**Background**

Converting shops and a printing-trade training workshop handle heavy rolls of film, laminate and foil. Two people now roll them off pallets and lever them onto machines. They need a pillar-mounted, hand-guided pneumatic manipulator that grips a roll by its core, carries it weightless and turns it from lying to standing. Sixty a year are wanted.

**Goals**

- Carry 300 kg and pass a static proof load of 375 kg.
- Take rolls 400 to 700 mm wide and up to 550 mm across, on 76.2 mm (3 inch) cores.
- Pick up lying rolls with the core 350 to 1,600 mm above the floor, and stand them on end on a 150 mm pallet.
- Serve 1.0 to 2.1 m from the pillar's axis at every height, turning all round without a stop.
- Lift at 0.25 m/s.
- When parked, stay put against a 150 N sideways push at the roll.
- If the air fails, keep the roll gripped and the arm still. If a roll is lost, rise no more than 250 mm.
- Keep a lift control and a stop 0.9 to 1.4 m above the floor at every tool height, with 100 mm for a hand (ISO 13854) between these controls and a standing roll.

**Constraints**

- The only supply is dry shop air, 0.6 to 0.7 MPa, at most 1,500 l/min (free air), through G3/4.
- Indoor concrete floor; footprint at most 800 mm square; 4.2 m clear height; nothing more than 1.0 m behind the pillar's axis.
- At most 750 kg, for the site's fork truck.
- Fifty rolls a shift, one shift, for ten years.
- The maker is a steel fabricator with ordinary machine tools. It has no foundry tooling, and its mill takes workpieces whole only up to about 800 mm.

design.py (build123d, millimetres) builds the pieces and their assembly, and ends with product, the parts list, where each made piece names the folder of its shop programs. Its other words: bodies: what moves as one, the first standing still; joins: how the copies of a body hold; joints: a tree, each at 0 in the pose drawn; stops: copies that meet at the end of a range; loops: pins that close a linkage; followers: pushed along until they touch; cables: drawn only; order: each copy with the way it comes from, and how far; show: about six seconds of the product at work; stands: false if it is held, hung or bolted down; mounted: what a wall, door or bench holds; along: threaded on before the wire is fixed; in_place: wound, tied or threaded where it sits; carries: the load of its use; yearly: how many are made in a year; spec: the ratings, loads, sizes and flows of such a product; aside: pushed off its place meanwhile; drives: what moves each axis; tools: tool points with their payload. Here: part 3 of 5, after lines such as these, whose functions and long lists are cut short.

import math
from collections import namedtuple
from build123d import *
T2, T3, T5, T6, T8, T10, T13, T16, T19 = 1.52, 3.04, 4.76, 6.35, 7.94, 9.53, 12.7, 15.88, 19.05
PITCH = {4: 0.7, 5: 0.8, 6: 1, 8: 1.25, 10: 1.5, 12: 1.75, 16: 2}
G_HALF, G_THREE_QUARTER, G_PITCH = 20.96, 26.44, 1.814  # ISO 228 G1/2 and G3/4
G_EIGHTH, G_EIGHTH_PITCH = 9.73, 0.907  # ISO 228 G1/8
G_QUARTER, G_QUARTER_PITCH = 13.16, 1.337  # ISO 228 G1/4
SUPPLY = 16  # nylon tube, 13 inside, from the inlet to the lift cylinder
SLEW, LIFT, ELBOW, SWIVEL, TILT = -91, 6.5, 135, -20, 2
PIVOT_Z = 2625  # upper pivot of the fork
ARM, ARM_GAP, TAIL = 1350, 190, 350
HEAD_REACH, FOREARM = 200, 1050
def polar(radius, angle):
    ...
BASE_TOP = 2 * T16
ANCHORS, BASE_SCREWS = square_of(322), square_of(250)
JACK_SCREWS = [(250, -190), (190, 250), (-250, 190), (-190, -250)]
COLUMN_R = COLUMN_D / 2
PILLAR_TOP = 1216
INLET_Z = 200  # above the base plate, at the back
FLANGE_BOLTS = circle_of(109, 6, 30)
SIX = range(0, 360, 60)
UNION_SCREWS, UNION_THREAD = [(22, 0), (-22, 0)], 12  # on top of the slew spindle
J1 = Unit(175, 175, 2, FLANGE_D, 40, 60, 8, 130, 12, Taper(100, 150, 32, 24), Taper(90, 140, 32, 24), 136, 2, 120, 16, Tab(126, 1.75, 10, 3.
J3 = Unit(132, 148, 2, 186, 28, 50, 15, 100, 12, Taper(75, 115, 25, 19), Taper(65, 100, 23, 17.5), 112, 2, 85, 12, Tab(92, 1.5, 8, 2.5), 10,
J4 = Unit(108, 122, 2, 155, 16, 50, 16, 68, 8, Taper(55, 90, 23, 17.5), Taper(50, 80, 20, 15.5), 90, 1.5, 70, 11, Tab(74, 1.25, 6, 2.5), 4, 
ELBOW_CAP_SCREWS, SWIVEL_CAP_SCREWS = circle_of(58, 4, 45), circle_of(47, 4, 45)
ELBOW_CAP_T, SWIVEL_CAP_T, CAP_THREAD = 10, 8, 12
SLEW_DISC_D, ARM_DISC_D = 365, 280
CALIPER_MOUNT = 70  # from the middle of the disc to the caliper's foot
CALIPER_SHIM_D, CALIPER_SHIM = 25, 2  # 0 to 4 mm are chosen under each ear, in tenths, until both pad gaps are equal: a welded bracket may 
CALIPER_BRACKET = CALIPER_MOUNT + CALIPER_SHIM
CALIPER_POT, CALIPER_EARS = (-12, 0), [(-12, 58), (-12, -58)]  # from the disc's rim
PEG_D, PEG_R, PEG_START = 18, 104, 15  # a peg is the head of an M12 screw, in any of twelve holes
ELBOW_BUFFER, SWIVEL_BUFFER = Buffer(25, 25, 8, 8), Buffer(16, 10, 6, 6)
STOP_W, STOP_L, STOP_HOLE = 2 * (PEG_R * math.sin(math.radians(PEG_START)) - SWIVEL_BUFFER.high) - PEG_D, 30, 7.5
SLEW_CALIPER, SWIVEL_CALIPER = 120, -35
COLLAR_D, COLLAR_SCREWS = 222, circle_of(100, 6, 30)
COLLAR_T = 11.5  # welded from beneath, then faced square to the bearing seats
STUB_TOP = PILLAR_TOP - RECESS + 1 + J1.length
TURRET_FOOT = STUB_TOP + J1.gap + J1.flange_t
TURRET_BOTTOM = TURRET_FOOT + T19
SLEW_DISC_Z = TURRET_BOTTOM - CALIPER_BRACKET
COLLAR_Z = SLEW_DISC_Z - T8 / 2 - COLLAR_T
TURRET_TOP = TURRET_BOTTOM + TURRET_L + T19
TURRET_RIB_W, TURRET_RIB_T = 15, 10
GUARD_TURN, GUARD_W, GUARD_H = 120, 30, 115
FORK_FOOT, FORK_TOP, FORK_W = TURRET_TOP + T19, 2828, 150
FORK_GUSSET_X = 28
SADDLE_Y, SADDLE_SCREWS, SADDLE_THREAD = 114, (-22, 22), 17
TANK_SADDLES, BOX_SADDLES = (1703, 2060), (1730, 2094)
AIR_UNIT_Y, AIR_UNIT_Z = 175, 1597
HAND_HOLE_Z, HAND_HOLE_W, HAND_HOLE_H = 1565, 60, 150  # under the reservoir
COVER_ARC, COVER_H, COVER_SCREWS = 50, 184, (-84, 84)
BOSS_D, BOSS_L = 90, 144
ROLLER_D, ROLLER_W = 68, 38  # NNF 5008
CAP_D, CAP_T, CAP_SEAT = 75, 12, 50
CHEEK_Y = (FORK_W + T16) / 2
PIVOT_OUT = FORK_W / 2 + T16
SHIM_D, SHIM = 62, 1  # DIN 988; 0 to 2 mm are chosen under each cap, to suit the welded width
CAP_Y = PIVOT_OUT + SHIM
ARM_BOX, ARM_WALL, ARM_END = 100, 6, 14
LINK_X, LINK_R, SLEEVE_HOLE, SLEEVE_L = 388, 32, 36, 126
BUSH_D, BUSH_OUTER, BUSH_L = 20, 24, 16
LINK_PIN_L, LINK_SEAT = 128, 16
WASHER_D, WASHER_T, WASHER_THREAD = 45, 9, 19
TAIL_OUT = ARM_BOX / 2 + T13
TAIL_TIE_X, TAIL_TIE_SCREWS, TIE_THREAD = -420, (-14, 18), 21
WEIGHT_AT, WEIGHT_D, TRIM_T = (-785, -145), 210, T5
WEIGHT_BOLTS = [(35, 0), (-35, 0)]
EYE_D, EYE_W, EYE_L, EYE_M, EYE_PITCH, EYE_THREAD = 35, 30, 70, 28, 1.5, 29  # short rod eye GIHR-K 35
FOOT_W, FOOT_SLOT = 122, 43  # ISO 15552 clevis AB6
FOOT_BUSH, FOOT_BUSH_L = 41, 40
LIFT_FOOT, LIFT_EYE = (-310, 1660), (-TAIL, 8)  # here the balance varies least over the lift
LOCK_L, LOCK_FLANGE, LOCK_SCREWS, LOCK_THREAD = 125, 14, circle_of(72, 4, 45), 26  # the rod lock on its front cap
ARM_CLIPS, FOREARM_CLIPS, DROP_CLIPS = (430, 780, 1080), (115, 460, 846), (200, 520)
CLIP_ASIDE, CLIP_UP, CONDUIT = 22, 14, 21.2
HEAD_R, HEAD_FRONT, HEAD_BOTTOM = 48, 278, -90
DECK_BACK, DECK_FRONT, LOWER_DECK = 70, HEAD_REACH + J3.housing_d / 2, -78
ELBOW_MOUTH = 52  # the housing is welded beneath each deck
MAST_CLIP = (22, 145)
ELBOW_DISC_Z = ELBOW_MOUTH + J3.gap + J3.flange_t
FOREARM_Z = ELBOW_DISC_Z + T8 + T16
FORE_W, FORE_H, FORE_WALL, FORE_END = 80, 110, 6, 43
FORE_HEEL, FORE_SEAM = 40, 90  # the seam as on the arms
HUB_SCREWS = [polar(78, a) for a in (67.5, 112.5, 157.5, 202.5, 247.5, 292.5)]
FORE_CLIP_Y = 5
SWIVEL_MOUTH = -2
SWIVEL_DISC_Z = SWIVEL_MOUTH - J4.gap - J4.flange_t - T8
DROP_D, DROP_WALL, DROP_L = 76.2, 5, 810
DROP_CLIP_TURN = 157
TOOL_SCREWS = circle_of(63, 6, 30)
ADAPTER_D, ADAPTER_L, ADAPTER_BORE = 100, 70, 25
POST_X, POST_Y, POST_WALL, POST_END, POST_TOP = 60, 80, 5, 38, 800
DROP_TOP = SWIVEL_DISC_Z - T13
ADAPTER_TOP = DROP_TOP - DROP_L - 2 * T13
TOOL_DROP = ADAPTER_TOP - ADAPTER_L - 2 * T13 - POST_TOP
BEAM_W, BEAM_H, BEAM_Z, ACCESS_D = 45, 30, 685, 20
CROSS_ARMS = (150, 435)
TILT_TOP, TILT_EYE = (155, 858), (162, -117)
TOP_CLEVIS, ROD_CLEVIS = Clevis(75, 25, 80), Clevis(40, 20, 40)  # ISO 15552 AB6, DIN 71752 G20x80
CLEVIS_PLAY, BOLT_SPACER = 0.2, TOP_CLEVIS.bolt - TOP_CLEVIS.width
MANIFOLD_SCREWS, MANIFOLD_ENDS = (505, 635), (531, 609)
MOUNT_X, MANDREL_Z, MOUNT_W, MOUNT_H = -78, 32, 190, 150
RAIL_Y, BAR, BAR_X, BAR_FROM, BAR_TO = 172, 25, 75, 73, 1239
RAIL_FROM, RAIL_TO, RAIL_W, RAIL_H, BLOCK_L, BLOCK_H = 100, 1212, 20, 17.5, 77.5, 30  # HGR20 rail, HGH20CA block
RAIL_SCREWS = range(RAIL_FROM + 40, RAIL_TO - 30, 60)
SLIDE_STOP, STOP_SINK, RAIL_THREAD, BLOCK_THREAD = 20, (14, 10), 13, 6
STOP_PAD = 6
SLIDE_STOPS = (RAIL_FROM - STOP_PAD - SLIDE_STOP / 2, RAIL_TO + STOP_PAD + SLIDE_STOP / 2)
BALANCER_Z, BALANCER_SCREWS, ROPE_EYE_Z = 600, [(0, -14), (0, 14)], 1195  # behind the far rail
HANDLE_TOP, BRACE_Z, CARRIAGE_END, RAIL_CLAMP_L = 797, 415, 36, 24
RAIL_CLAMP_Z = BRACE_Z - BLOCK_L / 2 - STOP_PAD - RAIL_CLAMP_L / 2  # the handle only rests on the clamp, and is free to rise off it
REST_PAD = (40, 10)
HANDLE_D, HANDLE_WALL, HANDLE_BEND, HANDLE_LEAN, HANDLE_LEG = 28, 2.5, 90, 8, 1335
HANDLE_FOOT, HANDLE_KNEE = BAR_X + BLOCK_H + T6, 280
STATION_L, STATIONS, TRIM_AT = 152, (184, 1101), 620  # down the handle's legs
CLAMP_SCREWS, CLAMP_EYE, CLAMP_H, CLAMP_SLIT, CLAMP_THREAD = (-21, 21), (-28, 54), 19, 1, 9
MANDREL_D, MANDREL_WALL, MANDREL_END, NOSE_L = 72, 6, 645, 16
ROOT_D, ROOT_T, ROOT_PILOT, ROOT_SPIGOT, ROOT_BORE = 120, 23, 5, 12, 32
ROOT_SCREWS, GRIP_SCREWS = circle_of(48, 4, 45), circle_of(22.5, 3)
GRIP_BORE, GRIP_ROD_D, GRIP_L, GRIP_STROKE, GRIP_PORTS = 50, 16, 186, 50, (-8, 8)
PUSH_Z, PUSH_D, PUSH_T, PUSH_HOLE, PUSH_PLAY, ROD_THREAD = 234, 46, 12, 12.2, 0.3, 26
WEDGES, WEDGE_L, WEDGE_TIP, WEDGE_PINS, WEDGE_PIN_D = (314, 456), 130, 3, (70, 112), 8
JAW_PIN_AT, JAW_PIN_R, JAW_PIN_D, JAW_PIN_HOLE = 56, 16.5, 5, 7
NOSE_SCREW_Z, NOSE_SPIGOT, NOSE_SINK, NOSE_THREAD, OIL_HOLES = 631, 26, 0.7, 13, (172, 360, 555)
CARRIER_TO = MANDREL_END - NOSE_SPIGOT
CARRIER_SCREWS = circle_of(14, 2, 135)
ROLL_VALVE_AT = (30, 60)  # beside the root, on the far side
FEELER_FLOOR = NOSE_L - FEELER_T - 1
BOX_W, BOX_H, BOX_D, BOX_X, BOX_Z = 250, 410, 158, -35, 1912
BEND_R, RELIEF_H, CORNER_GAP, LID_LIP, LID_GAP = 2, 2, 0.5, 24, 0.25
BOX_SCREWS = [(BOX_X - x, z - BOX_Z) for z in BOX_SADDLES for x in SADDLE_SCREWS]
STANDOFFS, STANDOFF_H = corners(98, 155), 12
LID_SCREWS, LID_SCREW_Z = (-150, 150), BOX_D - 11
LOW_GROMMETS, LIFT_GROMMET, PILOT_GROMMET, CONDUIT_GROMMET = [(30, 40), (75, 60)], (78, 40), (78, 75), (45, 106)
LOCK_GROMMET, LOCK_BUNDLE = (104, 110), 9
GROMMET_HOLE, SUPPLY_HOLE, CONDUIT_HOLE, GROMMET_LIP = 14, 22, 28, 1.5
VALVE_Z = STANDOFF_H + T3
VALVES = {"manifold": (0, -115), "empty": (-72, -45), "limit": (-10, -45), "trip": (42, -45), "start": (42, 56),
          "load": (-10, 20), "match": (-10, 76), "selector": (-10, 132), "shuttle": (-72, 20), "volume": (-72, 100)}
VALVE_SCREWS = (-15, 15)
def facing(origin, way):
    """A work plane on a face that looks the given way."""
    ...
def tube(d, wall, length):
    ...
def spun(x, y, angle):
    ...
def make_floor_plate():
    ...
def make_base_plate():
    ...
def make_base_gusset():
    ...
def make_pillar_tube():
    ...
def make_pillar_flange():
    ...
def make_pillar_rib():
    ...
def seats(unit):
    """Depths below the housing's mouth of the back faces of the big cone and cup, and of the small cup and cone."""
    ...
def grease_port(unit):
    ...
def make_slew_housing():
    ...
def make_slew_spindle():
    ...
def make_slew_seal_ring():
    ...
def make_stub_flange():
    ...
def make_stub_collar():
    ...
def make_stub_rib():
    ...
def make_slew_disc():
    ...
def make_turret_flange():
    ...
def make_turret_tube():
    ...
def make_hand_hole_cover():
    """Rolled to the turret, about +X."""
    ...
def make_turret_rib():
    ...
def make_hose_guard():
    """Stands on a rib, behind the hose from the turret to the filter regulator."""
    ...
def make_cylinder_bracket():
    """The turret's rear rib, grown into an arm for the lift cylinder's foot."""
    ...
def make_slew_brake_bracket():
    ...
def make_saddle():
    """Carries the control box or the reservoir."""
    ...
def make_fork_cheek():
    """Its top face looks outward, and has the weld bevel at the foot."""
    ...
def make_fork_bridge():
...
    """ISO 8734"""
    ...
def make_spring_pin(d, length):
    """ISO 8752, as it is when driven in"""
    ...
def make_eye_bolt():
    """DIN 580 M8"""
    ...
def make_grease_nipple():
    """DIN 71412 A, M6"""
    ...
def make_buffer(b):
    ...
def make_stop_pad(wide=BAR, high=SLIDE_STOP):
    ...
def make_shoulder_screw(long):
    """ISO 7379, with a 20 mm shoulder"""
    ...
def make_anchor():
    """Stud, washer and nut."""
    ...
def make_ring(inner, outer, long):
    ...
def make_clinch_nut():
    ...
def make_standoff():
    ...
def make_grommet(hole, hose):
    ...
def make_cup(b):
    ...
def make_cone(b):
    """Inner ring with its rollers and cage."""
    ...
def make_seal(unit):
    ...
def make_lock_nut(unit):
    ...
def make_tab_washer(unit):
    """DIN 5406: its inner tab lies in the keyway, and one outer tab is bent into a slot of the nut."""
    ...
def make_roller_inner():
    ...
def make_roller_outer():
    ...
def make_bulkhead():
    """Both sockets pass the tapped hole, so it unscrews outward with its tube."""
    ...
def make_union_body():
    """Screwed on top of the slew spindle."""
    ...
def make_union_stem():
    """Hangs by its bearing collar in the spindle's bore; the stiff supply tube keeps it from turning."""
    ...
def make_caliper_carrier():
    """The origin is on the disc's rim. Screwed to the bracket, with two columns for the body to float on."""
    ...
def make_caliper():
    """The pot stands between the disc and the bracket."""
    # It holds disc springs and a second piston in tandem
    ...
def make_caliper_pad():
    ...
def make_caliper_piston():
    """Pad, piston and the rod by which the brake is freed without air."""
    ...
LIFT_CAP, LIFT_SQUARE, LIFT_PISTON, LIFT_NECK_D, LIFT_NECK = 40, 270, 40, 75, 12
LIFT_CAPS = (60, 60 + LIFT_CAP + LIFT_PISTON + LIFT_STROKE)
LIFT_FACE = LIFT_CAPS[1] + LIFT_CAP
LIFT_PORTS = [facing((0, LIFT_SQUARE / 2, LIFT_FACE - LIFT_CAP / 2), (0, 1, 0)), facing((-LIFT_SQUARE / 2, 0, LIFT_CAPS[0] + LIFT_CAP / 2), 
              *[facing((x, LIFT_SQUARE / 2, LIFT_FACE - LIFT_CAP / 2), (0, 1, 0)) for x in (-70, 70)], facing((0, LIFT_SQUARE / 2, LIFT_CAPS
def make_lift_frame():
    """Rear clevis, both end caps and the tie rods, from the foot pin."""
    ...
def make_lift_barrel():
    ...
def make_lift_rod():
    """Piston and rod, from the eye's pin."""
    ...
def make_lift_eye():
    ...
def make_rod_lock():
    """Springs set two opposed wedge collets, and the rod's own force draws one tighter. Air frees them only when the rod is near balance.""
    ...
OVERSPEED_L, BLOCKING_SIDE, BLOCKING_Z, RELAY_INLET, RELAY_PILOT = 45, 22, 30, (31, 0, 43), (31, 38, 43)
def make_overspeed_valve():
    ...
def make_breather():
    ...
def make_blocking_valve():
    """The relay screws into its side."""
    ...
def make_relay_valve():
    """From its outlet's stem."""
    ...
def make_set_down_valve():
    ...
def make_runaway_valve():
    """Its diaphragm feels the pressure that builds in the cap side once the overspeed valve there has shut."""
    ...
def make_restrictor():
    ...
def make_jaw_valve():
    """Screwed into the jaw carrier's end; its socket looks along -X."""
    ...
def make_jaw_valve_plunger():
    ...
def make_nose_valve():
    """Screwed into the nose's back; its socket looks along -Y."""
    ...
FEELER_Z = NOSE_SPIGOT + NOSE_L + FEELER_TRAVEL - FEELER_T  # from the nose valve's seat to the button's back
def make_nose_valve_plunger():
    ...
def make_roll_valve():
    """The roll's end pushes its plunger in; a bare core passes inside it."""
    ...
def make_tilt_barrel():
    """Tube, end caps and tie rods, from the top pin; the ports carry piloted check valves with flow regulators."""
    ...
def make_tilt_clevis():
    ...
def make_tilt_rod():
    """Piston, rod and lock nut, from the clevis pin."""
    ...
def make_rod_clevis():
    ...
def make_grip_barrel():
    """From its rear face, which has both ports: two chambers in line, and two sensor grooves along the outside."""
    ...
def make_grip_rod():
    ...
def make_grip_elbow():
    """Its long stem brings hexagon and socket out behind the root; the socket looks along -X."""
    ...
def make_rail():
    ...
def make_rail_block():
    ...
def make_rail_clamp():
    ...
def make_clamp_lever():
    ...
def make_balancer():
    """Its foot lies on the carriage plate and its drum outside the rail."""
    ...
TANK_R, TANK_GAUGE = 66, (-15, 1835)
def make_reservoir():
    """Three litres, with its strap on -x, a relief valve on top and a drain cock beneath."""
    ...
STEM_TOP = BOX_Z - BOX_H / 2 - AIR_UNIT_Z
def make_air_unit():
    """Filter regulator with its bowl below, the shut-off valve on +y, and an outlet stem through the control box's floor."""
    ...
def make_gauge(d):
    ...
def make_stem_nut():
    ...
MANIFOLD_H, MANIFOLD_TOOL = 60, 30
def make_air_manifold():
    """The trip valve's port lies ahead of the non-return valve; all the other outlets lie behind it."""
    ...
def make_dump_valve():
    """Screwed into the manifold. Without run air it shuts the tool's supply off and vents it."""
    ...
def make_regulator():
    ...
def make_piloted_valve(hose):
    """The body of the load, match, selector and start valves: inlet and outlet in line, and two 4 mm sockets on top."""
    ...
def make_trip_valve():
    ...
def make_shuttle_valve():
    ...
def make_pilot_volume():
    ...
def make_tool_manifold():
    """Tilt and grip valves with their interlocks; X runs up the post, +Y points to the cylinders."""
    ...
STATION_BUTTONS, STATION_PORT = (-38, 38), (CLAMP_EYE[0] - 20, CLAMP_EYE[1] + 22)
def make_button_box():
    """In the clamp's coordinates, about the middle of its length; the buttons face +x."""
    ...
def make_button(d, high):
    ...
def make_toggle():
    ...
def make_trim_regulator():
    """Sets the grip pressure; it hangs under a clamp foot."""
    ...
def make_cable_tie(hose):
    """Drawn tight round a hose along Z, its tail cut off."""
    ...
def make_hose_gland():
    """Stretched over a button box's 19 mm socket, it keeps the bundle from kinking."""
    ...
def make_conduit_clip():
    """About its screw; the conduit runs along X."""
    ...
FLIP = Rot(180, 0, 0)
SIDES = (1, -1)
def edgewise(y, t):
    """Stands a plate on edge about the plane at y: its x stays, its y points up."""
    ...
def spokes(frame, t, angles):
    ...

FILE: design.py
def across(side, y=0.0):
    """At y on that side, with z pointing out."""
    return Pos(0, side * y, 0) * Rot(-90 * side, 0, 0)


def over(frame, places, z=0.0):
    return [frame * Pos(x, y, z) for x, y in places]


def under(frame, places, z=0.0):
    return [frame * Pos(x, y, z) * FLIP for x, y in places]


def spot(frame, point=(0, 0, 0)):
    return tuple((frame * Pos(point)).position)


def way(frame, direction):
    return tuple(round(v, 6) for v in (Vector(spot(frame, direction)) - frame.position).normalized())


GROUND = Location()
TURRET = Rot(0, 0, SLEW)
UPPER = TURRET * Pos(0, 0, PIVOT_Z) * Rot(0, -LIFT, 0)
LOWER = TURRET * Pos(0, 0, PIVOT_Z - ARM_GAP) * Rot(0, -LIFT, 0)
LINKS = UPPER * Pos(LINK_X, 0, 0) * Rot(0, LIFT, 0)
HEAD = UPPER * Pos(ARM, 0, 0) * Rot(0, LIFT, 0)
FORE = HEAD * Pos(HEAD_REACH, 0, FOREARM_Z) * Rot(0, 0, ELBOW)
TIP = FORE * Pos(FOREARM, 0, 0)
DROP = TIP * Rot(0, 0, SWIVEL)
TOOL = DROP * Pos(0, 0, TOOL_DROP)
HOLDER = TOOL * Rot(0, -TILT, 0)
MANDREL = HOLDER * Pos(MOUNT_X, 0, MANDREL_Z) * Rot(0, -90, 0)
BOX = TURRET * Location(Plane(origin=(BOX_X, SADDLE_Y, BOX_Z), x_dir=(-1, 0, 0), z_dir=(0, 1, 0)))
TANK = TURRET * Rot(0, 0, -90) * Pos(SADDLE_Y + 73, 0, 0)
AIR_UNIT = TURRET * Pos(0, AIR_UNIT_Y, AIR_UNIT_Z)
MANIFOLD = TOOL * Location(Plane(origin=(0, POST_Y / 2, 0), x_dir=(0, 0, 1), z_dir=(0, 1, 0)))

UNITS = [Pos(0, 0, STUB_TOP), HEAD * Pos(HEAD_REACH, 0, ELBOW_MOUTH), TIP * Pos(0, 0, SWIVEL_MOUTH) * FLIP]
SPINDLES = [TURRET * Pos(0, 0, STUB_TOP), UNITS[1] * Rot(0, 0, ELBOW), DROP * Pos(0, 0, SWIVEL_MOUTH) * FLIP]
CALIPERS = [TURRET * Rot(0, 0, SLEW_CALIPER) * Pos(SLEW_DISC_D / 2, 0, SLEW_DISC_Z),
            HEAD * Pos(HEAD_REACH + ARM_DISC_D / 2, 0, ELBOW_DISC_Z + T8 / 2) * FLIP,
            TIP * Rot(0, 0, SWIVEL_CALIPER) * Pos(ARM_DISC_D / 2, 0, SWIVEL_DISC_Z + T8 / 2)]
PIVOTS = [UPPER, LOWER, UPPER * Pos(ARM, 0, 0), LOWER * Pos(ARM, 0, 0), TOOL]
LINK_PINS = [LINKS, LINKS * Pos(0, 0, -ARM_GAP)]
PEGS = [FORE * Pos(PEG_R, 0, -T16 - T8) * FLIP, DROP * Pos(*polar(PEG_R, PEG_START), SWIVEL_DISC_Z + T8)]
ELBOW_STOP, SWIVEL_STOP = HEAD * Pos(HEAD_REACH, 0, HEAD_R) * Rot(0, 0, 90), TIP * Pos(-PEG_R, 0, -T16)
ELBOW_BUFFERS = [ELBOW_STOP * Location(seat) for seat in ELBOW_BUFFER_SEATS]
SWIVEL_BUFFERS = [SWIVEL_STOP * Pos(0, 0, STOP_HOLE) * across(side, STOP_W / 2) for side in SIDES]
NIPPLES = [frame * Location(grease_port(unit)) for frame, unit in zip(UNITS, (J1, J3, J4))]
UNION = TURRET * Pos(0, 0, TURRET_FOOT + J1.spigot_h)
COVER = TURRET * Rot(0, 0, -90) * Pos(0, 0, HAND_HOLE_Z)
BULKHEADS = [Pos(0, 0, BASE_TOP + INLET_Z) * across(1, COLUMN_R), TURRET * Pos(0, 0, AIR_UNIT_Z) * across(1, COLUMN_R)]
WEIGHT = UPPER * Pos(WEIGHT_AT[0], 0, WEIGHT_AT[1])
TIES = [UPPER * Pos(TAIL_TIE_X, 0, z) for z in TAIL_TIE_SCREWS]


def strut(frame, foot, eye):
    """The frames of a cylinder's barrel and rod between two pins."""
    dx, dz = eye[0] - foot[0], eye[1] - foot[1]
    barrel = frame * Pos(foot[0], 0, foot[1]) * Rot(0, math.degrees(math.atan2(dx, dz)), 0)
    return barrel, barrel * Pos(0, 0, math.hypot(dx, dz))


LIFT_BARREL, LIFT_ROD = strut(TURRET, LIFT_FOOT, tuple(Vector(spun(*LIFT_EYE, LIFT)) + Vector(0, PIVOT_Z)))
OVERSPEEDS = [LIFT_BARREL * Pos(LIFT_PORTS[0].origin) * across(1), LIFT_BARREL * Location(LIFT_PORTS[1])]
BLOCKING, BREATHER = (port * Pos(0, 0, OVERSPEED_L) for port in OVERSPEEDS)
RELAY = BLOCKING * Pos(0, 0, BLOCKING_Z) * across(1, BLOCKING_SIDE)
SET_DOWN, RESTRICTOR, RUNAWAY = (LIFT_BARREL * Pos(port.origin) * across(1) for port in LIFT_PORTS[2:])
LOCK = LIFT_BARREL * Pos(0, 0, LIFT_FACE)
TILT_STRUTS = [strut(TOOL * Pos(0, -side * CHEEK_Y, 0), TILT_TOP, spun(*TILT_EYE, TILT)) for side in SIDES]
TILT_BARRELS, TILT_RODS = ([s[k] * Rot(0, 0, turn) for s, turn in zip(TILT_STRUTS, (0, 180))] for k in (0, 1))
RAILS = [TOOL * Location(Plane(origin=(BAR_X, -side * RAIL_Y, 0), x_dir=(0, 0, 1), z_dir=(1, 0, 0))) for side in SIDES]
CARRIAGES = [TOOL * Location(Plane(origin=(BAR_X + BLOCK_H, -side * RAIL_Y, 0), x_dir=(0, 1, 0), z_dir=(1, 0, 0))) for side in SIDES]
LEGS = [TOOL * Pos(HANDLE_KNEE, -side * RAIL_Y, HANDLE_TOP) * Rot(0, -HANDLE_LEAN, 0) for side in SIDES]
BUTTON_BOXES = [leg * Pos(0, 0, -down) * turn for leg, turn in zip(LEGS, (GROUND, FLIP)) for down in STATIONS]
BUTTONS = [box * Pos(CLAMP_EYE[0] + 33, CLAMP_EYE[1], z) * Rot(0, 90, 0) for box in BUTTON_BOXES for z in STATION_BUTTONS]
LOAD_LEVERS, START_BUTTONS = ([box * Pos(CLAMP_EYE[0] + 33, CLAMP_EYE[1], 0) * Rot(0, 90, 0) for box in boxes] for boxes in (BUTTON_BOXES[:2], BUTTON_BOXES[2:]))
GLANDS = [box * Pos(*STATION_PORT, end * STATION_L / 2) * (GROUND if end > 0 else FLIP) for box, end in zip(BUTTON_BOXES, (-1, 1, 1, -1))]
RAIL_CLAMP = RAILS[0] * Pos(RAIL_CLAMP_Z, 0, 0)
# Each tie's Z runs along its hose
BUNDLE_TIES = [BUTTON_BOXES[2] * Location(facing(at, along)) for at, along in (((-24, 112, 370), (0, 0.04, 1)), ((-30, 100, 730), (-0.1, -0.15, 1)))]
CONDUIT_TIE = TOOL * Location(facing((-105, 18, 943), (-0.3, -0.05, -0.95)))
LOOP_TIE = HEAD * Location(facing((240, 15, -262), (0.5, -0.68, 0.53)))
BALANCER, ROPE_EYE = CARRIAGES[1] * Pos(0, BALANCER_Z, 0), RAILS[1] * Pos(ROPE_EYE_Z, 0, -BAR / 2) * across(-1, BAR / 2)
TRIM_CLAMP = LEGS[1] * Pos(0, 0, -TRIM_AT) * FLIP
# Each clamp's frame, and 1 or -1 as the head of its box screw lies on its upper or its lower face
CLAMPS = [*[(box * Pos(0, 0, z), side) for box in BUTTON_BOXES for z, side in ((STATION_L / 2, 1), (-STATION_L / 2 - T10, -1))], (TRIM_CLAMP, -1)]
TRIM = TRIM_CLAMP * Pos(*CLAMP_EYE, T10) * FLIP
CLIPS = [*[UPPER * Pos(x, -CLIP_ASIDE, ARM_BOX / 2) for x in ARM_CLIPS], HEAD * Location(Plane(origin=(MAST_CLIP[0], T8 / 2, MAST_CLIP[1]), x_dir=(0, 0, -1), z_dir=(0, 1, 0))),
         *[FORE * Pos(x, FORE_CLIP_Y, FORE_H) * Rot(0, 0, 180) for x in FOREARM_CLIPS],
         *[DROP * Rot(0, 0, DROP_CLIP_TURN) * Location(Plane(origin=(DROP_D / 2, 0, DROP_TOP - z), x_dir=(0, 0, -1), z_dir=(1, 0, 0))) for z in DROP_CLIPS]]
JAW_FRAMES = [MANDREL * Rot(0, 0, turn) for turn in (0, 180)]
JAW_PLANE = Location(Plane(origin=(0, -T8 / 2, 0), x_dir=(0, 0, 1), z_dir=(0, 1, 0)))
NOSE_SCREWS = [MANDREL * Location(seat) for seat in nose_screw_seats(MANDREL_D / 2 - NOSE_SINK, NOSE_SCREW_Z)]
GRIP = MANDREL * Pos(0, 0, ROOT_T + ROOT_SPIGOT)
ROLL_VALVE = MANDREL * Pos(*ROLL_VALVE_AT, -T16) * FLIP
JAW_VALVE, NOSE_VALVE = MANDREL * Pos(JAW_VALVE_SEAT.origin) * FLIP, MANDREL * Pos(0, 0, CARRIER_TO)
LID_SEATS = [BOX * Pos(side * BOX_W / 2, y, LID_SCREW_Z) * Rot(0, 90 * side, 0) for side in SIDES for y in LID_SCREWS]
GROMMETS = [BOX * Pos(x, 0, z) * across(side, BOX_H / 2 - T2) for side, (x, z) in ((-1, LOW_GROMMETS[0]), (-1, LOW_GROMMETS[1]), *[(1, at) for _, at in BOX_ROOF_HOLES])]
VALVE_FRAMES = {name: BOX * Pos(*at, VALVE_Z) for name, at in VALVES.items()}
DUMP = VALVE_FRAMES["manifold"] * Pos(MANIFOLD_TOOL, 0, MANIFOLD_H)


def big_bearing(k):
    return UNITS[k] * Pos(0, 0, -seats((J1, J3, J4)[k])[1])


def small_bearing(k):
    return UNITS[k] * Pos(0, 0, -seats((J1, J3, J4)[k])[2]) * FLIP


def washer_seat(k):
    return SPINDLES[k] * Pos(0, 0, -seats((J1, J3, J4)[k])[3])


def nut_seat(k):
    return washer_seat(k) * Pos(0, 0, -(J1, J3, J4)[k].tab.t)


def cap_seat(k):
    return UNITS[k] * Pos(0, 0, -(J1, J3, J4)[k].length) * FLIP


def copies(piece, places):
    return [place * piece for place in places]


if __name__ == "__main__":
    assembly = Compound(children=[
        GROUND * make_floor_plate(),  # Floor plate-1
        *copies(make_anchor(), over(GROUND, ANCHORS, T16)),  # Anchor

        Pos(0, 0, T16) * make_base_plate(),  # Base plate-1
        *copies(make_socket_screw(12, 30), over(GROUND, BASE_SCREWS, BASE_TOP)),  # Base screw
        *copies(make_socket_screw(12, 35), over(GROUND, JACK_SCREWS, T16 + 35)),  # Levelling screw
        *copies(make_base_gusset(), spokes(Pos(0, 0, BASE_TOP), T13, range(45, 360, 90))),  # Base gusset
        Pos(0, 0, BASE_TOP) * make_pillar_tube(),  # Pillar tube-1
        Pos(0, 0, PILLAR_TOP - T19) * make_pillar_flange(),  # Pillar flange-1
        *copies(make_pillar_rib(), spokes(Pos(0, 0, PILLAR_TOP - T19), T10, SIX)),  # Pillar rib
        *copies(make_bulkhead(), BULKHEADS),  # Air bulkhead
        UNION * make_union_body(),  # Rotary union body-1
        UNION * make_union_stem(),  # Rotary union stem-1
        *copies(make_socket_screw(5, 16), over(UNION, UNION_SCREWS, 6)),  # Union screw
        UNITS[0] * make_slew_housing(),  # Slew housing-1
        Pos(0, 0, PILLAR_TOP) * make_stub_flange(),  # Stub flange-1
        Pos(0, 0, COLLAR_Z) * make_stub_collar(),  # Stub collar-1
        *copies(make_stub_rib(), spokes(Pos(0, 0, PILLAR_TOP + T19), T10, SIX)),  # Stub rib
        *copies(make_socket_screw(16, 60), under(GROUND, FLANGE_BOLTS, PILLAR_TOP - T19) + over(TURRET, FLANGE_BOLTS, FORK_FOOT)),  # Flange bolt
        *copies(make_nut(16), over(GROUND, FLANGE_BOLTS, PILLAR_TOP + T19) + under(TURRET, FLANGE_BOLTS, TURRET_TOP - T19)),  # Flange nut
        Pos(0, 0, COLLAR_Z + COLLAR_T) * make_slew_disc(),  # Slew disc-1
        *copies(make_countersunk_screw(8, 20), over(GROUND, COLLAR_SCREWS, COLLAR_Z + COLLAR_T + T8)),  # Disc screw
        *copies(make_socket_screw(12, 20), PEGS),  # Stop peg
        *copies(make_nut(12), [peg * Pos(0, 0, -T8) * FLIP for peg in PEGS]),  # Peg nut
        UNITS[0] * make_seal(J1),  # Slew seal-1
        big_bearing(0) * make_cup(J1.big),  # Slew big cup-1
        big_bearing(0) * make_cone(J1.big),  # Slew big cone-1
        small_bearing(0) * make_cup(J1.small),  # Slew small cup-1
        small_bearing(0) * make_cone(J1.small),  # Slew small cone-1
        SPINDLES[0] * make_slew_spindle(),  # Slew spindle-1
        SPINDLES[0] * make_slew_seal_ring(),  # Slew seal ring-1
        washer_seat(0) * make_tab_washer(J1),  # Slew tab washer-1
        nut_seat(0) * make_lock_nut(J1),  # Slew lock nut-1
        *copies(make_grease_nipple(), NIPPLES),  # Grease nipple
        *copies(make_turret_flange(), [TURRET * Pos(0, 0, z) for z in (TURRET_FOOT, TURRET_TOP - T19, TURRET_TOP)]),  # Turret flange
        *copies(make_socket_screw(16, 40), over(TURRET, FLANGE_BOLTS, TURRET_BOTTOM)),  # Turret screw
        TURRET * Pos(0, 0, TURRET_BOTTOM) * make_turret_tube(),  # Turret tube-1
        COVER * make_hand_hole_cover(),  # Hand hole cover-1
        *copies(make_button_screw(5, 8), [COVER * Pos(COLUMN_R + T2, 0, z) * Rot(0, 90, 0) for z in COVER_SCREWS]),  # Cover screw
        *copies(make_turret_rib(), [TURRET * Rot(0, 0, a) * Pos(COLUMN_R + TURRET_RIB_W / 2, 0, TURRET_BOTTOM) for a in SIX if a != 180]),  # Turret rib
        TURRET * Rot(0, 0, GUARD_TURN) * Pos(0, 0, AIR_UNIT_Z) * edgewise(0, T6) * make_hose_guard(),  # Hose guard-1
        TURRET * Pos(0, 0, TURRET_BOTTOM) * edgewise(0, T19) * make_cylinder_bracket(),  # Cylinder bracket-1
        TURRET * Pos(LIFT_FOOT[0], 0, LIFT_FOOT[1]) * edgewise(0, FOOT_BUSH_L) * make_ring(EYE_D + 0.04, FOOT_BUSH + 0.04, FOOT_BUSH_L),  # Foot bush-1
        TURRET * Rot(0, 0, SLEW_CALIPER) * Pos(0, 0, TURRET_BOTTOM) * make_slew_brake_bracket(),  # Slew brake bracket-1
        *copies(make_saddle(), [TURRET * Rot(0, 0, a) * Pos(0, 0, z - T19 / 2) for a, heights in ((0, BOX_SADDLES), (180, TANK_SADDLES)) for z in heights]),  # Saddle
        *copies(make_fork_cheek(), [TURRET * Rot(0, 0, a) * Pos(0, 0, FORK_FOOT) * edgewise(-CHEEK_Y, T16) for a in (180, 0)]),  # Fork cheek
        TURRET * Pos(0, 0, FORK_TOP - T13) * make_fork_bridge(),  # Fork bridge-1
        *copies(make_fork_gusset(), spokes(TURRET * Pos(FORK_GUSSET_X, 0, FORK_FOOT), T10, (90, 270))),  # Fork gusset
        Pos(0, 0, FORK_FOOT) * make_centring_plug(),  # Centring plug-1
        *copies(make_caliper_carrier(), CALIPERS),  # Caliper carrier
        *copies(make_caliper(), CALIPERS),  # Caliper
        *copies(make_caliper_pad(), CALIPERS),  # Caliper pad
        *copies(make_caliper_piston(), CALIPERS),  # Caliper piston
        *copies(tube(CALIPER_SHIM_D, (CALIPER_SHIM_D - 10.5) / 2, CALIPER_SHIM), [p for c in CALIPERS for p in over(c, CALIPER_EARS, CALIPER_MOUNT)]),  # Caliper shim
        *copies(make_socket_screw(10, 30), [p for c in CALIPERS for p in over(c, CALIPER_EARS, CALIPER_BRACKET + T13)]),  # Caliper screw
        *copies(make_pivot_boss(), [p * across(1) for p in PIVOTS]),  # Pivot boss
        *copies(make_pivot_sleeve(), [p * across(1) for p in PIVOTS]),  # Pivot sleeve
        *copies(make_pivot_pin(), [p * across(1) for p in PIVOTS]),  # Pivot pin
        *copies(make_roller_inner(), [p * across(side, BOSS_L / 2 - ROLLER_W) for p in PIVOTS for side in SIDES]),  # Roller inner ring
        *copies(make_roller_outer(), [p * across(side, BOSS_L / 2 - ROLLER_W) for p in PIVOTS for side in SIDES]),  # Roller outer ring
        *copies(tube(SHIM_D, (SHIM_D - CAP_SEAT) / 2, SHIM), [p * across(side, PIVOT_OUT) for p in PIVOTS for side in SIDES]),  # Pivot shim
        *copies(make_pivot_cap(), [p * across(side, CAP_Y) for p in PIVOTS for side in SIDES]),  # Pivot cap
        *copies(make_countersunk_screw(12, 30), [p * across(side, CAP_Y + CAP_T) for p in PIVOTS[:4] for side in SIDES]),  # Pivot screw
        *copies(make_countersunk_screw(12, 30), [TOOL * across(side, CAP_Y + CAP_T) for side in SIDES]),  # Tilt pivot screw
        UPPER * make_upper_arm(),  # Upper arm-1
        LOWER * make_lower_arm(),  # Lower arm-1
        *copies(make_arm_end(), [*PIVOTS[:2], *[p * Rot(0, 0, 180) for p in PIVOTS[2:4]]]),  # Arm end
        *copies(make_tail_plate(), [UPPER * edgewise(side * (TAIL_OUT - T13 / 2), T13) for side in SIDES]),  # Tail plate
        *copies(make_tail_tie(), [tie * across(1) for tie in TIES]),  # Tail tie
        *copies(make_socket_screw(12, 30), [tie * across(side, TAIL_OUT) for side in SIDES for tie in TIES]),  # Tie screw
        WEIGHT * edgewise(0, ARM_BOX) * make_counterweight(),  # Counterweight-1
        *copies(make_trim_weight(), [WEIGHT * across(side, TAIL_OUT) for side in SIDES]),  # Trim weight
        *copies(make_socket_screw(16, 160), over(WEIGHT * across(-1), WEIGHT_BOLTS, TAIL_OUT + TRIM_T)),  # Weight bolt
        *copies(make_nut(16, True), over(WEIGHT * across(1), WEIGHT_BOLTS, TAIL_OUT + TRIM_T)),  # Weight nut
        *copies(make_link_sleeve(), [p * across(1) for p in LINK_PINS]),  # Link sleeve
        *copies(make_ring(BUSH_D + 0.02, BUSH_OUTER + 0.04, BUSH_L), [p * across(side, SLEEVE_L / 2 - BUSH_L) for p in LINK_PINS for side in SIDES]),  # Link bush
        *copies(make_link_pin(), [p * across(1) for p in LINK_PINS]),  # Link pin
        *copies(make_link(), [LINKS * Pos(0, 0, -ARM_GAP / 2) * edgewise(side * (LINK_PIN_L + T13) / 2, T13) for side in SIDES]),  # Link
        *copies(make_pin_washer(), (washers := [p * across(side, y) for p, y in (*[(q, LINK_PIN_L / 2 + T13) for q in LINK_PINS], (LIFT_BARREL, FOOT_W / 2), (LIFT_ROD, TAIL_OUT)) for side in SIDES])),  # Pin washer
        *copies(make_countersunk_screw(10, 25), [w * Pos(0, 0, WASHER_T) for w in washers]),  # Washer screw
        LIFT_BARREL * across(1) * make_foot_pin(),  # Foot pin-1
        LIFT_ROD * across(1) * make_rod_pin(),  # Rod pin-1
        *copies(make_eye_spacer(), [LIFT_ROD * across(side, EYE_W / 2 + 0.2) for side in SIDES]),  # Eye spacer
        LIFT_BARREL * make_lift_frame(),  # Lift cylinder frame-1
        LIFT_BARREL * Pos(0, 0, LIFT_CAPS[0] + LIFT_CAP) * make_lift_barrel(),  # Lift cylinder barrel-1
        LIFT_ROD * make_lift_rod(),  # Lift cylinder rod-1
        LIFT_ROD * make_lift_eye(),  # Lift cylinder eye-1
        LOCK * make_rod_lock(),  # Rod lock-1
        *copies(make_socket_screw(12, 35), over(LOCK, LOCK_SCREWS, LOCK_FLANGE)),  # Lock screw
        *copies(make_overspeed_valve(), OVERSPEEDS),  # Overspeed valve
        BREATHER * make_breather(),  # Breather-1
        BLOCKING * make_blocking_valve(),  # Blocking valve-1
        RELAY * make_relay_valve(),  # Relay valve-1
        SET_DOWN * make_set_down_valve(),  # Set-down valve-1
        RESTRICTOR * make_restrictor(),  # Restrictor-1
        RUNAWAY * make_runaway_valve(),  # Runaway valve-1
        *copies(make_head_cheek(), [HEAD * edgewise(side * CHEEK_Y, T16) for side in SIDES]),  # Head cheek
        *copies(make_head_deck(), [HEAD * Pos(0, 0, z) for z in (HEAD_R - T10, LOWER_DECK)]),  # Head deck
        HEAD * Pos(DECK_FRONT, 0, (HEAD_R + LOWER_DECK) / 2) * Rot(0, 90, 0) * make_head_front(),  # Head front-1
        CALIPERS[1] * Pos(-ARM_DISC_D / 2, 0, CALIPER_BRACKET) * make_head_shelf(),  # Head shelf-1
        ELBOW_STOP * make_elbow_stop(),  # Elbow stop-1
        *copies(make_buffer(ELBOW_BUFFER), ELBOW_BUFFERS),  # Elbow buffer
        HEAD * edgewise(0, T8) * make_conduit_mast(),  # Conduit mast-1
        SWIVEL_STOP * make_stop_block(),  # Stop block-1
        *copies(make_buffer(SWIVEL_BUFFER), SWIVEL_BUFFERS),  # Swivel buffer
        UNITS[1] * make_elbow_housing(),  # Elbow housing-1
        UNITS[1] * make_seal(J3),  # Elbow seal-1
        big_bearing(1) * make_cup(J3.big),  # Elbow big cup-1
        big_bearing(1) * make_cone(J3.big),  # Elbow big cone-1
        small_bearing(1) * make_cup(J3.small),  # Elbow small cup-1
        small_bearing(1) * make_cone(J3.small),  # Elbow small cone-1
        SPINDLES[1] * make_elbow_spindle(),  # Elbow spindle-1
        SPINDLES[1] * make_elbow_seal_ring(),  # Elbow seal ring-1
        washer_seat(1) * make_tab_washer(J3),  # Elbow tab washer-1
        nut_seat(1) * make_lock_nut(J3),  # Elbow lock nut-1
        cap_seat(1) * make_elbow_cap(),  # Elbow cap-1
        *copies(make_countersunk_screw(5, 20), over(cap_seat(1), ELBOW_CAP_SCREWS, ELBOW_CAP_T)),  # Elbow cap screw
        FORE * Pos(0, 0, -T16 - T8) * make_elbow_disc(),  # Elbow disc-1
        FORE * Pos(0, 0, -T16) * make_forearm_flange(),  # Forearm flange-1
        *copies(make_socket_screw(12, 40), over(FORE, HUB_SCREWS)),  # Hub screw
        FORE * Pos(-FORE_HEEL, 0, FORE_H / 2) * Rot(0, -90, 0) * make_forearm_cap(),  # Forearm cap-1
        *copies(make_forearm_rib(), [FORE * Rot(0, 0, a) * Pos(r, 0, 0) * edgewise(0, T10) for a, r in ((90, FORE_W / 2), (180, FORE_HEEL + T5), (270, FORE_W / 2))]),  # Forearm rib
        TIP * Pos(0, 0, FORE_H / 2) * make_forearm_end(),  # Forearm end-1
        FORE * Pos(0, 0, FORE_H / 2) * make_forearm(),  # Forearm-1
        UNITS[2] * make_swivel_housing(),  # Swivel housing-1
        TIP * Pos(0, 0, SWIVEL_DISC_Z + T8 / 2 + CALIPER_BRACKET) * make_tip_gusset(),  # Tip gusset-1
        UNITS[2] * make_seal(J4),  # Swivel seal-1
        big_bearing(2) * make_cup(J4.big),  # Swivel big cup-1
        big_bearing(2) * make_cone(J4.big),  # Swivel big cone-1
        small_bearing(2) * make_cup(J4.small),  # Swivel small cup-1
        small_bearing(2) * make_cone(J4.small),  # Swivel small cone-1
        SPINDLES[2] * make_swivel_spindle(),  # Swivel spindle-1
        SPINDLES[2] * make_swivel_seal_ring(),  # Swivel seal ring-1
        washer_seat(2) * make_tab_washer(J4),  # Swivel tab washer-1
        nut_seat(2) * make_lock_nut(J4),  # Swivel lock nut-1
        cap_seat(2) * make_swivel_cap(),  # Swivel cap-1
        *copies(make_countersunk_screw(5, 16), over(cap_seat(2), SWIVEL_CAP_SCREWS, SWIVEL_CAP_T)),  # Swivel cap screw
        DROP * Pos(0, 0, SWIVEL_DISC_Z) * make_swivel_disc(),  # Swivel disc-1
        *copies(make_tool_flange(), [DROP * Pos(0, 0, DROP_TOP), DROP * Pos(0, 0, DROP_TOP - DROP_L - T13), TOOL * Pos(0, 0, POST_TOP)]),  # Tool flange
        *copies(make_socket_screw(12, 35), under(DROP, TOOL_SCREWS, DROP_TOP)),  # Swivel screw
        DROP * Pos(0, 0, DROP_TOP - DROP_L) * make_drop_tube(),  # Drop tube-1
        *copies(make_drop_rib(), spokes(DROP * Pos(0, 0, DROP_TOP) * FLIP, T8, (0, -120, -240)) + spokes(DROP * Pos(0, 0, DROP_TOP - DROP_L), T8, (0, 120, 240))),  # Drop rib
        DROP * Pos(0, 0, ADAPTER_TOP - ADAPTER_L / 2) * make_adapter_hub(),  # Adapter hub-1
        *copies(make_adapter_flange(), [DROP * Pos(0, 0, z) for z in (ADAPTER_TOP, ADAPTER_TOP - ADAPTER_L - T13)]),  # Adapter flange
        *copies(make_adapter_rib(), spokes(DROP * Pos(0, 0, ADAPTER_TOP - ADAPTER_L), T8, SIX)),  # Adapter rib
        *copies(make_socket_screw(12, 25), over(DROP, TOOL_SCREWS, DROP_TOP - DROP_L) + under(TOOL, TOOL_SCREWS, POST_TOP)),  # Adapter screw
        TOOL * Location(Plane(origin=(0, 0, 0), x_dir=(0, 0, 1), z_dir=(-1, 0, 0))) * make_post(),  # Post-1
        TOOL * Pos(0, 0, POST_TOP) * Rot(0, 0, 180) * edgewise(0, T8) * make_post_rib(),  # Post rib-1
        TOOL * Pos(0, 0, POST_TOP) * edgewise(0, T16) * make_beam_web(),  # Beam web-1
        TOOL * Pos((POST_X + BEAM_W) / 2, 0, BEAM_Z) * make_cross_beam(),  # Cross beam-1
        *copies(make_cylinder_lug(), [TOOL * edgewise(-side * CHEEK_Y, T16) for side in SIDES]),  # Cylinder lug
        *copies(make_cross_arm(), [TOOL * Pos(0, 0, z) for z in CROSS_ARMS]),  # Cross arm
        *copies(make_rail_bar(), RAILS),  # Rail bar
        *copies(make_rail(), RAILS),  # Rail
        *copies(make_socket_screw(5, 20), [r * Pos(x, 0, RAIL_H - 8.5) for r in RAILS for x in RAIL_SCREWS]),  # Rail screw
        *copies(make_slide_stop(), [r * Pos(x, 0, 0) for r in RAILS for x in SLIDE_STOPS]),  # Slide stop
        *copies(make_socket_screw(8, 20), [r * Pos(x, 0, SLIDE_STOP - STOP_SINK[1]) for r in RAILS for x in SLIDE_STOPS]),  # Stop screw
        *copies(make_stop_pad(), [r * Pos(x, 0, 0) for r in RAILS for x in (RAIL_FROM - STOP_PAD / 2, RAIL_TO + STOP_PAD / 2)]),  # Stop pad
        *copies(make_rail_block(), [r * Pos(x, 0, 0) for r in RAILS for x in (HANDLE_TOP, BRACE_Z)]),  # Rail block
        RAIL_CLAMP * make_rail_clamp(),  # Rail clamp-1
        RAIL_CLAMP * Pos(0, 0, 18) * across(1, 22) * make_clamp_lever(),  # Clamp lever-1
        RAIL_CLAMP * Pos((RAIL_CLAMP_L + STOP_PAD) / 2, 0, BLOCK_H - REST_PAD[1]) * make_stop_pad(*REST_PAD),  # Rest pad-1
        *copies(make_carriage_plate(), CARRIAGES),  # Carriage plate
        *copies(make_socket_screw(5, 12), [p for c in CARRIAGES for p in over(c, CARRIAGE_SCREWS, T6)]),  # Carriage screw
        BALANCER * make_balancer(),  # Handle balancer-1
        *copies(make_socket_screw(5, 12), over(BALANCER, BALANCER_SCREWS, T6 + 5)),  # Balancer screw
        ROPE_EYE * make_eye_bolt(),  # Rope eye-1
        TOOL * Pos(HANDLE_FOOT, 0, HANDLE_TOP) * make_handle(),  # Handle-1
        *copies(make_handle_brace(), [TOOL * Pos(HANDLE_FOOT, -side * RAIL_Y, BRACE_Z) for side in SIDES]),  # Handle brace
        *copies(make_clamp_foot(), [c for c, _ in CLAMPS]),  # Clamp foot
        *copies(make_clamp_cap(), [c for c, _ in CLAMPS]),  # Clamp cap
        *copies(make_socket_screw(4, 25), [c * Pos(CLAMP_H, y, T10 / 2) * Rot(0, 90, 0) for c, _ in CLAMPS for y in CLAMP_SCREWS]),  # Clamp screw
        *copies(make_button_screw(5, 16), [c * Pos(*CLAMP_EYE, T10) if side > 0 else c * Pos(*CLAMP_EYE, 0) * FLIP for c, side in CLAMPS]),  # Station screw
        *copies(make_button_box(), BUTTON_BOXES),  # Button box
        *copies(make_button(22, 30), [BUTTONS[k] for k in (0, 1, 2, 5, 6)]),  # Push button
        BUTTONS[3] * make_toggle(),  # Brake toggle-1
        *copies(make_toggle(), LOAD_LEVERS),  # Load lever
        *copies(make_button(36, 26), [BUTTONS[4], BUTTONS[7]]),  # Stop button
        *copies(make_button(22, 20), START_BUTTONS),  # Start button
        *copies(make_hose_gland(), GLANDS),  # Hose gland
        *copies(make_cable_tie(14), BUNDLE_TIES),  # Bundle tie
        TRIM * make_trim_regulator(),  # Grip regulator-1
        *copies(make_tilt_barrel(), TILT_BARRELS),  # Tilt barrel
        *copies(make_tilt_clevis(), TILT_BARRELS),  # Tilt clevis
        *copies(make_tilt_rod(), TILT_RODS),  # Tilt rod
        *copies(make_rod_clevis(), TILT_RODS),  # Rod clevis
        *copies(make_ring(BUSH_D + 0.02, BUSH_OUTER + 0.04, TOP_CLEVIS.slot), [p * edgewise(0, TOP_CLEVIS.slot) for p in TILT_BARRELS]),  # Lug bush
        *copies(make_ring(BUSH_D + 0.02, BUSH_OUTER + 0.04, ROD_CLEVIS.slot), [p * edgewise(0, ROD_CLEVIS.slot) for p in TILT_RODS]),  # Lever bush
        *copies(make_shoulder_screw(TOP_CLEVIS.bolt), [p * across(-1, TOP_CLEVIS.width / 2 + BOLT_SPACER) for p in TILT_BARRELS]),  # Lug bolt
        *copies(make_ring(BUSH_D + 0.1, 30, BOLT_SPACER), [p * across(-1, TOP_CLEVIS.width / 2) for p in TILT_BARRELS]),  # Bolt spacer
        *copies(make_shoulder_screw(ROD_CLEVIS.bolt), [p * across(-1, ROD_CLEVIS.width / 2) for p in TILT_RODS]),  # Lever bolt
        *copies(make_nut(16, True), [p * across(1, c.width / 2) for c, pins in ((TOP_CLEVIS, TILT_BARRELS), (ROD_CLEVIS, TILT_RODS)) for p in pins]),  # Clevis nut
        MANIFOLD * make_tool_manifold(),  # Tool valve block-1
        *copies(make_socket_screw(5, 12), [MANIFOLD * Pos(x, 0, 5) for x in MANIFOLD_SCREWS]),  # Valve block screw
        *copies(make_lever(), [HOLDER * edgewise(-side * CHEEK_Y, T16) for side in SIDES]),  # Lever
        MANDREL * Pos(0, 0, -T16) * make_mount_plate(),  # Mount plate-1
        *copies(make_socket_screw(12, 35), under(MANDREL, ROOT_SCREWS, -T16)),  # Root screw
        MANDREL * make_mandrel_root(),  # Mandrel root-1
        MANDREL * make_mandrel_tube(),  # Mandrel tube-1
        MANDREL * Pos(0, 0, MANDREL_END) * make_mandrel_nose(),  # Mandrel nose-1
        *copies(make_countersunk_screw(6, 16), NOSE_SCREWS),  # Nose screw
        *copies(make_countersunk_screw(6, 45), over(MANDREL, CARRIER_SCREWS, MANDREL_END + FEELER_FLOOR)),  # Carrier screw
        NOSE_VALVE * make_nose_valve(),  # Nose valve-1
        NOSE_VALVE * make_nose_valve_plunger(),  # Nose valve plunger-1
        NOSE_VALVE * Pos(0, 0, FEELER_Z) * make_nose_button(),  # Nose button-1
        JAW_VALVE * make_jaw_valve(),  # Jaw valve-1
        JAW_VALVE * make_jaw_valve_plunger(),  # Jaw valve plunger-1
        GRIP * make_grip_barrel(),  # Grip barrel-1
        GRIP * make_grip_rod(),  # Grip rod-1
        *copies(make_socket_screw(5, 50), under(MANDREL, GRIP_SCREWS, -ROOT_PILOT)),  # Grip screw
        *copies(make_grip_elbow(), [GRIP * Pos(0, y, 0) for y in GRIP_PORTS]),  # Grip elbow
        MANDREL * Pos(0, 0, PUSH_Z) * make_push_collar(),  # Push collar-1

        MANDREL * Pos(0, 0, PUSH_Z + PUSH_T) * make_nut(12),  # Collar nut-1
        MANDREL * make_jaw_carrier(),  # Jaw carrier-1
        *copies(make_wedge(), [MANDREL * Pos(0, 0, z) * JAW_PLANE for z in WEDGES]),  # Wedge
        *copies(make_dowel(WEDGE_PIN_D, 40), [MANDREL * Pos(x, -20, z) * across(1) for x, z in WEDGE_PIN_SEATS]),  # Wedge pin
        *copies(make_jaw(), [frame * JAW_PLANE for frame in JAW_FRAMES]),  # Jaw
        *copies(make_spring_pin(JAW_PIN_D, 36), [MANDREL * Pos(x, -18, z) * across(1) for x, z in JAW_PIN_SEATS]),  # Jaw pin
        ROLL_VALVE * make_roll_valve(),  # Roll valve-1
        TANK * make_reservoir(),  # Reservoir-1
        TANK * Rot(0, 0, TANK_GAUGE[0]) * Pos(TANK_R, 0, TANK_GAUGE[1]) * Rot(0, 90, 0) * make_gauge(50),  # Reservoir gauge-1
        *copies(make_socket_screw(8, 20), [TANK * Pos(-65, y, z) * Rot(0, 90, 0) for y in SADDLE_SCREWS for z in TANK_SADDLES]),  # Reservoir screw
        BOX * make_control_box(),  # Control box-1
        *copies(make_button_screw(8, 16), over(BOX, BOX_SCREWS, T2)),  # Box screw
        *copies(make_standoff(), over(BOX, STANDOFFS)),  # Standoff
        *copies(make_clinch_nut(), [s * Pos(0, 0, -T2) * FLIP for s in LID_SEATS]),  # Clinch nut
        *copies(make_grommet(GROMMET_HOLE, 8), GROMMETS[:3]),  # Grommet
        GROMMETS[3] * make_grommet(SUPPLY_HOLE, SUPPLY),  # Supply grommet-1
        GROMMETS[4] * make_grommet(CONDUIT_HOLE, CONDUIT),  # Conduit grommet-1
        GROMMETS[5] * make_grommet(GROMMET_HOLE, LOCK_BUNDLE),  # Lock grommet-1
        BOX * Pos(0, 0, LID_FACE) * FLIP * make_box_lid(),  # Box lid-1
        *copies(make_button_screw(5, 10), [s * Pos(0, 0, T2 + LID_GAP) for s in LID_SEATS]),  # Lid screw
        BOX * Pos(0, 0, STANDOFF_H) * make_valve_plate(),  # Valve plate-1
        *copies(make_button_screw(5, 10), over(BOX, STANDOFFS, VALVE_Z)),  # Plate screw
        *copies(make_button_screw(5, 10), [p for f in VALVE_FRAMES.values() for p in under(f, [(x, 0) for x in VALVE_SCREWS], -T3)]),  # Valve screw
        VALVE_FRAMES["manifold"] * make_air_manifold(),  # Supply manifold-1
        *copies(make_regulator(), [VALVE_FRAMES["empty"], VALVE_FRAMES["limit"]]),  # Balance regulator
        VALVE_FRAMES["selector"] * make_piloted_valve(6),  # Selector valve-1
        VALVE_FRAMES["shuttle"] * make_shuttle_valve(),  # Shuttle valve-1
        VALVE_FRAMES["load"] * make_piloted_valve(6),  # Load valve-1
        VALVE_FRAMES["match"] * make_piloted_valve(6),  # Match valve-1
        VALVE_FRAMES["start"] * make_piloted_valve(4),  # Start valve-1
        DUMP * make_dump_valve(),  # Dump valve-1
        VALVE_FRAMES["volume"] * make_pilot_volume(),  # Pilot volume-1
        VALVE_FRAMES["trip"] * make_trip_valve(),  # Trip valve-1
        AIR_UNIT * make_air_unit(),  # Filter regulator-1
        AIR_UNIT * Pos(30, 0, 0) * Rot(0, 90, 0) * make_gauge(80),  # Supply gauge-1
        AIR_UNIT * Pos(0, 0, STEM_TOP + T2) * make_stem_nut(),  # Stem nut-1
        *copies(make_conduit_clip(), CLIPS),  # Conduit clip
        *copies(make_button_screw(5, 10), [c * Pos(0, 0, 4) for c in CLIPS]),  # Clip screw
        CONDUIT_TIE * make_cable_tie(CONDUIT),  # Conduit tie-1
        LOOP_TIE * make_cable_tie(16),  # Loop tie-1
    ])


# ---------------------------------------------------------------- the product

YELLOW, BLACK, ZINC = "#efab16 paint", "blackened steel", "zinc steel"
S235, S355, C45, CRMO, DC01 = "mild steel S235", "structural steel S355", "steel C45", "alloy steel 42CrMo4", "steel DC01"
X, Y, Z, BACK, FAR, DOWNWARD = (1, 0, 0), (0, 1, 0), (0, 0, 1), (-1, 0, 0), (0, -1, 0), (0, 0, -1)


def made(material, finish, *names):
    return {name: {"folder": name.lower().replace(" ", "_"), "material": material, "finish": finish} for name in names}


def bought(name, finish, material=None, grams=None, *threads):
    return {"bought": name, "finish": finish} | ({"material": material} if material else {}) | ({"grams": grams} if grams else {}) | ({"threads": list(threads)} if threads else {})


def thread(male, d, start, end, pitch=None):
    return {"male": male, "d": d, "pitch": pitch or PITCH[d], "from": list(start), "to": list(end)}


def tapped_at(m, places, start, end):
    return [thread(False, m, (x, y, start), (x, y, end)) for x, y in places]


def pipe(male, d, start, end, plane=Plane.XY):
    """An ISO 228 thread along the plane's normal."""
    return thread(male, d, *[tuple(plane.origin + plane.z_dir * z) for z in (start, end)], {G_EIGHTH: G_EIGHTH_PITCH, G_QUARTER: G_QUARTER_PITCH}.get(d, G_PITCH))


def bearing_unit(joint, unit, big, small, grams):
    seal = f"radial shaft seal {unit.collar_d}x{unit.big.outer}x{unit.seal_w} NBR"
    code = unit.small.d // 5
    nut = f"slotted lock nut DIN 981 KM {code}, M{unit.small.d}x{unit.pitch}"
    return {f"{joint} {size} {ring}": bought(f"taper roller bearing {name}", "steel", "bearing steel 100Cr6", round(g * share))
            for size, name, g in zip(("big", "small"), (big, small), grams) for ring, share in (("cup", 0.35), ("cone", 0.65))} | {
        f"{joint} seal": bought(seal, "black rubber", "rubber NBR"),
        f"{joint} tab washer": bought(f"tab washer DIN 5406 MB {code}", "steel", DC01),
        f"{joint} lock nut": bought(nut, "steel", C45, None, thread(False, unit.small.d, (0, 0, 0), (0, 0, -unit.nut_h), unit.pitch))}


def n(piece, first, last=None):
    """Names of copies: first to last, or 1 to first."""
    return [f"{piece}-{k}" for k in (range(first, last + 1) if last else range(1, first + 1))]


def put(names, frame=GROUND, source=Z, travel=60):
    return {"put": [names] if isinstance(names, str) else names, "from": way(frame, source), "travel": travel}


def put_by(names, frame, *moves):
    return {"put": [names] if isinstance(names, str) else names, "path": [[round(v, 3) for v in Vector(spot(frame, m)) - frame.position] for m in moves]}


def radially(names, frame, angles, travel=150):
    return [put(name, frame, (*polar(1, a), 0), travel) for name, a in zip(names, angles)]


def round_about(names, frame, places, rise):
    """Screws or nuts on a bolt circle: each comes in from outside the circle, then goes along its axis."""
    return [put_by(name, frame, (0, 0, rise), (2 * x, 2 * y, 0)) for name, (x, y) in zip(names, places)]


def both_sides(names, frame, travel=60):
    return [put(name, frame, (0, side, 0), travel) for name, side in zip(names, SIDES)]


def group(name, *steps):
    return {"group": name, "steps": [s for step in steps for s in (step if isinstance(step, list) else [step])]}


def joined(kind, these, *those):
    return [[a, b, kind] for a in ([these] if isinstance(these, str) else these) for b in those]


def paired(kind, these, those):
    return [[a, b, kind] for a, b in zip(these, those)]


def rings(k):
    """The two roller bearings and the sleeve of pivot k."""
    near, far = ([f"Roller outer ring-{i}", f"Roller inner ring-{i}"] for i in (2 * k - 1, 2 * k))
    return [put(near, PIVOTS[k - 1], Y, 80), put(f"Pivot sleeve-{k}", PIVOTS[k - 1], FAR, 130), put(far, PIVOTS[k - 1], FAR, 80)]


def pivot_screws(k):
    return n("Pivot screw", 2 * k - 1, 2 * k) if k < 5 else n("Tilt pivot screw", 2)


def pinned(k):
    frame = PIVOTS[k - 1]
    return [put(f"Pivot pin-{k}", frame, Y, 200), *both_sides(n("Pivot shim", 2 * k - 1, 2 * k), frame), *both_sides(n("Pivot cap", 2 * k - 1, 2 * k), frame), *both_sides(pivot_screws(k), frame)]


def axle(k):
    """What stays with the cheeks at pivot k."""
    return [f"Pivot pin-{k}", f"Pivot sleeve-{k}", *n("Roller inner ring", 2 * k - 1, 2 * k), *n("Pivot shim", 2 * k - 1, 2 * k), *n("Pivot cap", 2 * k - 1, 2 * k), *pivot_screws(k)]


def boss(k):
    return [f"Pivot boss-{k}", *n("Roller outer ring", 2 * k - 1, 2 * k)]
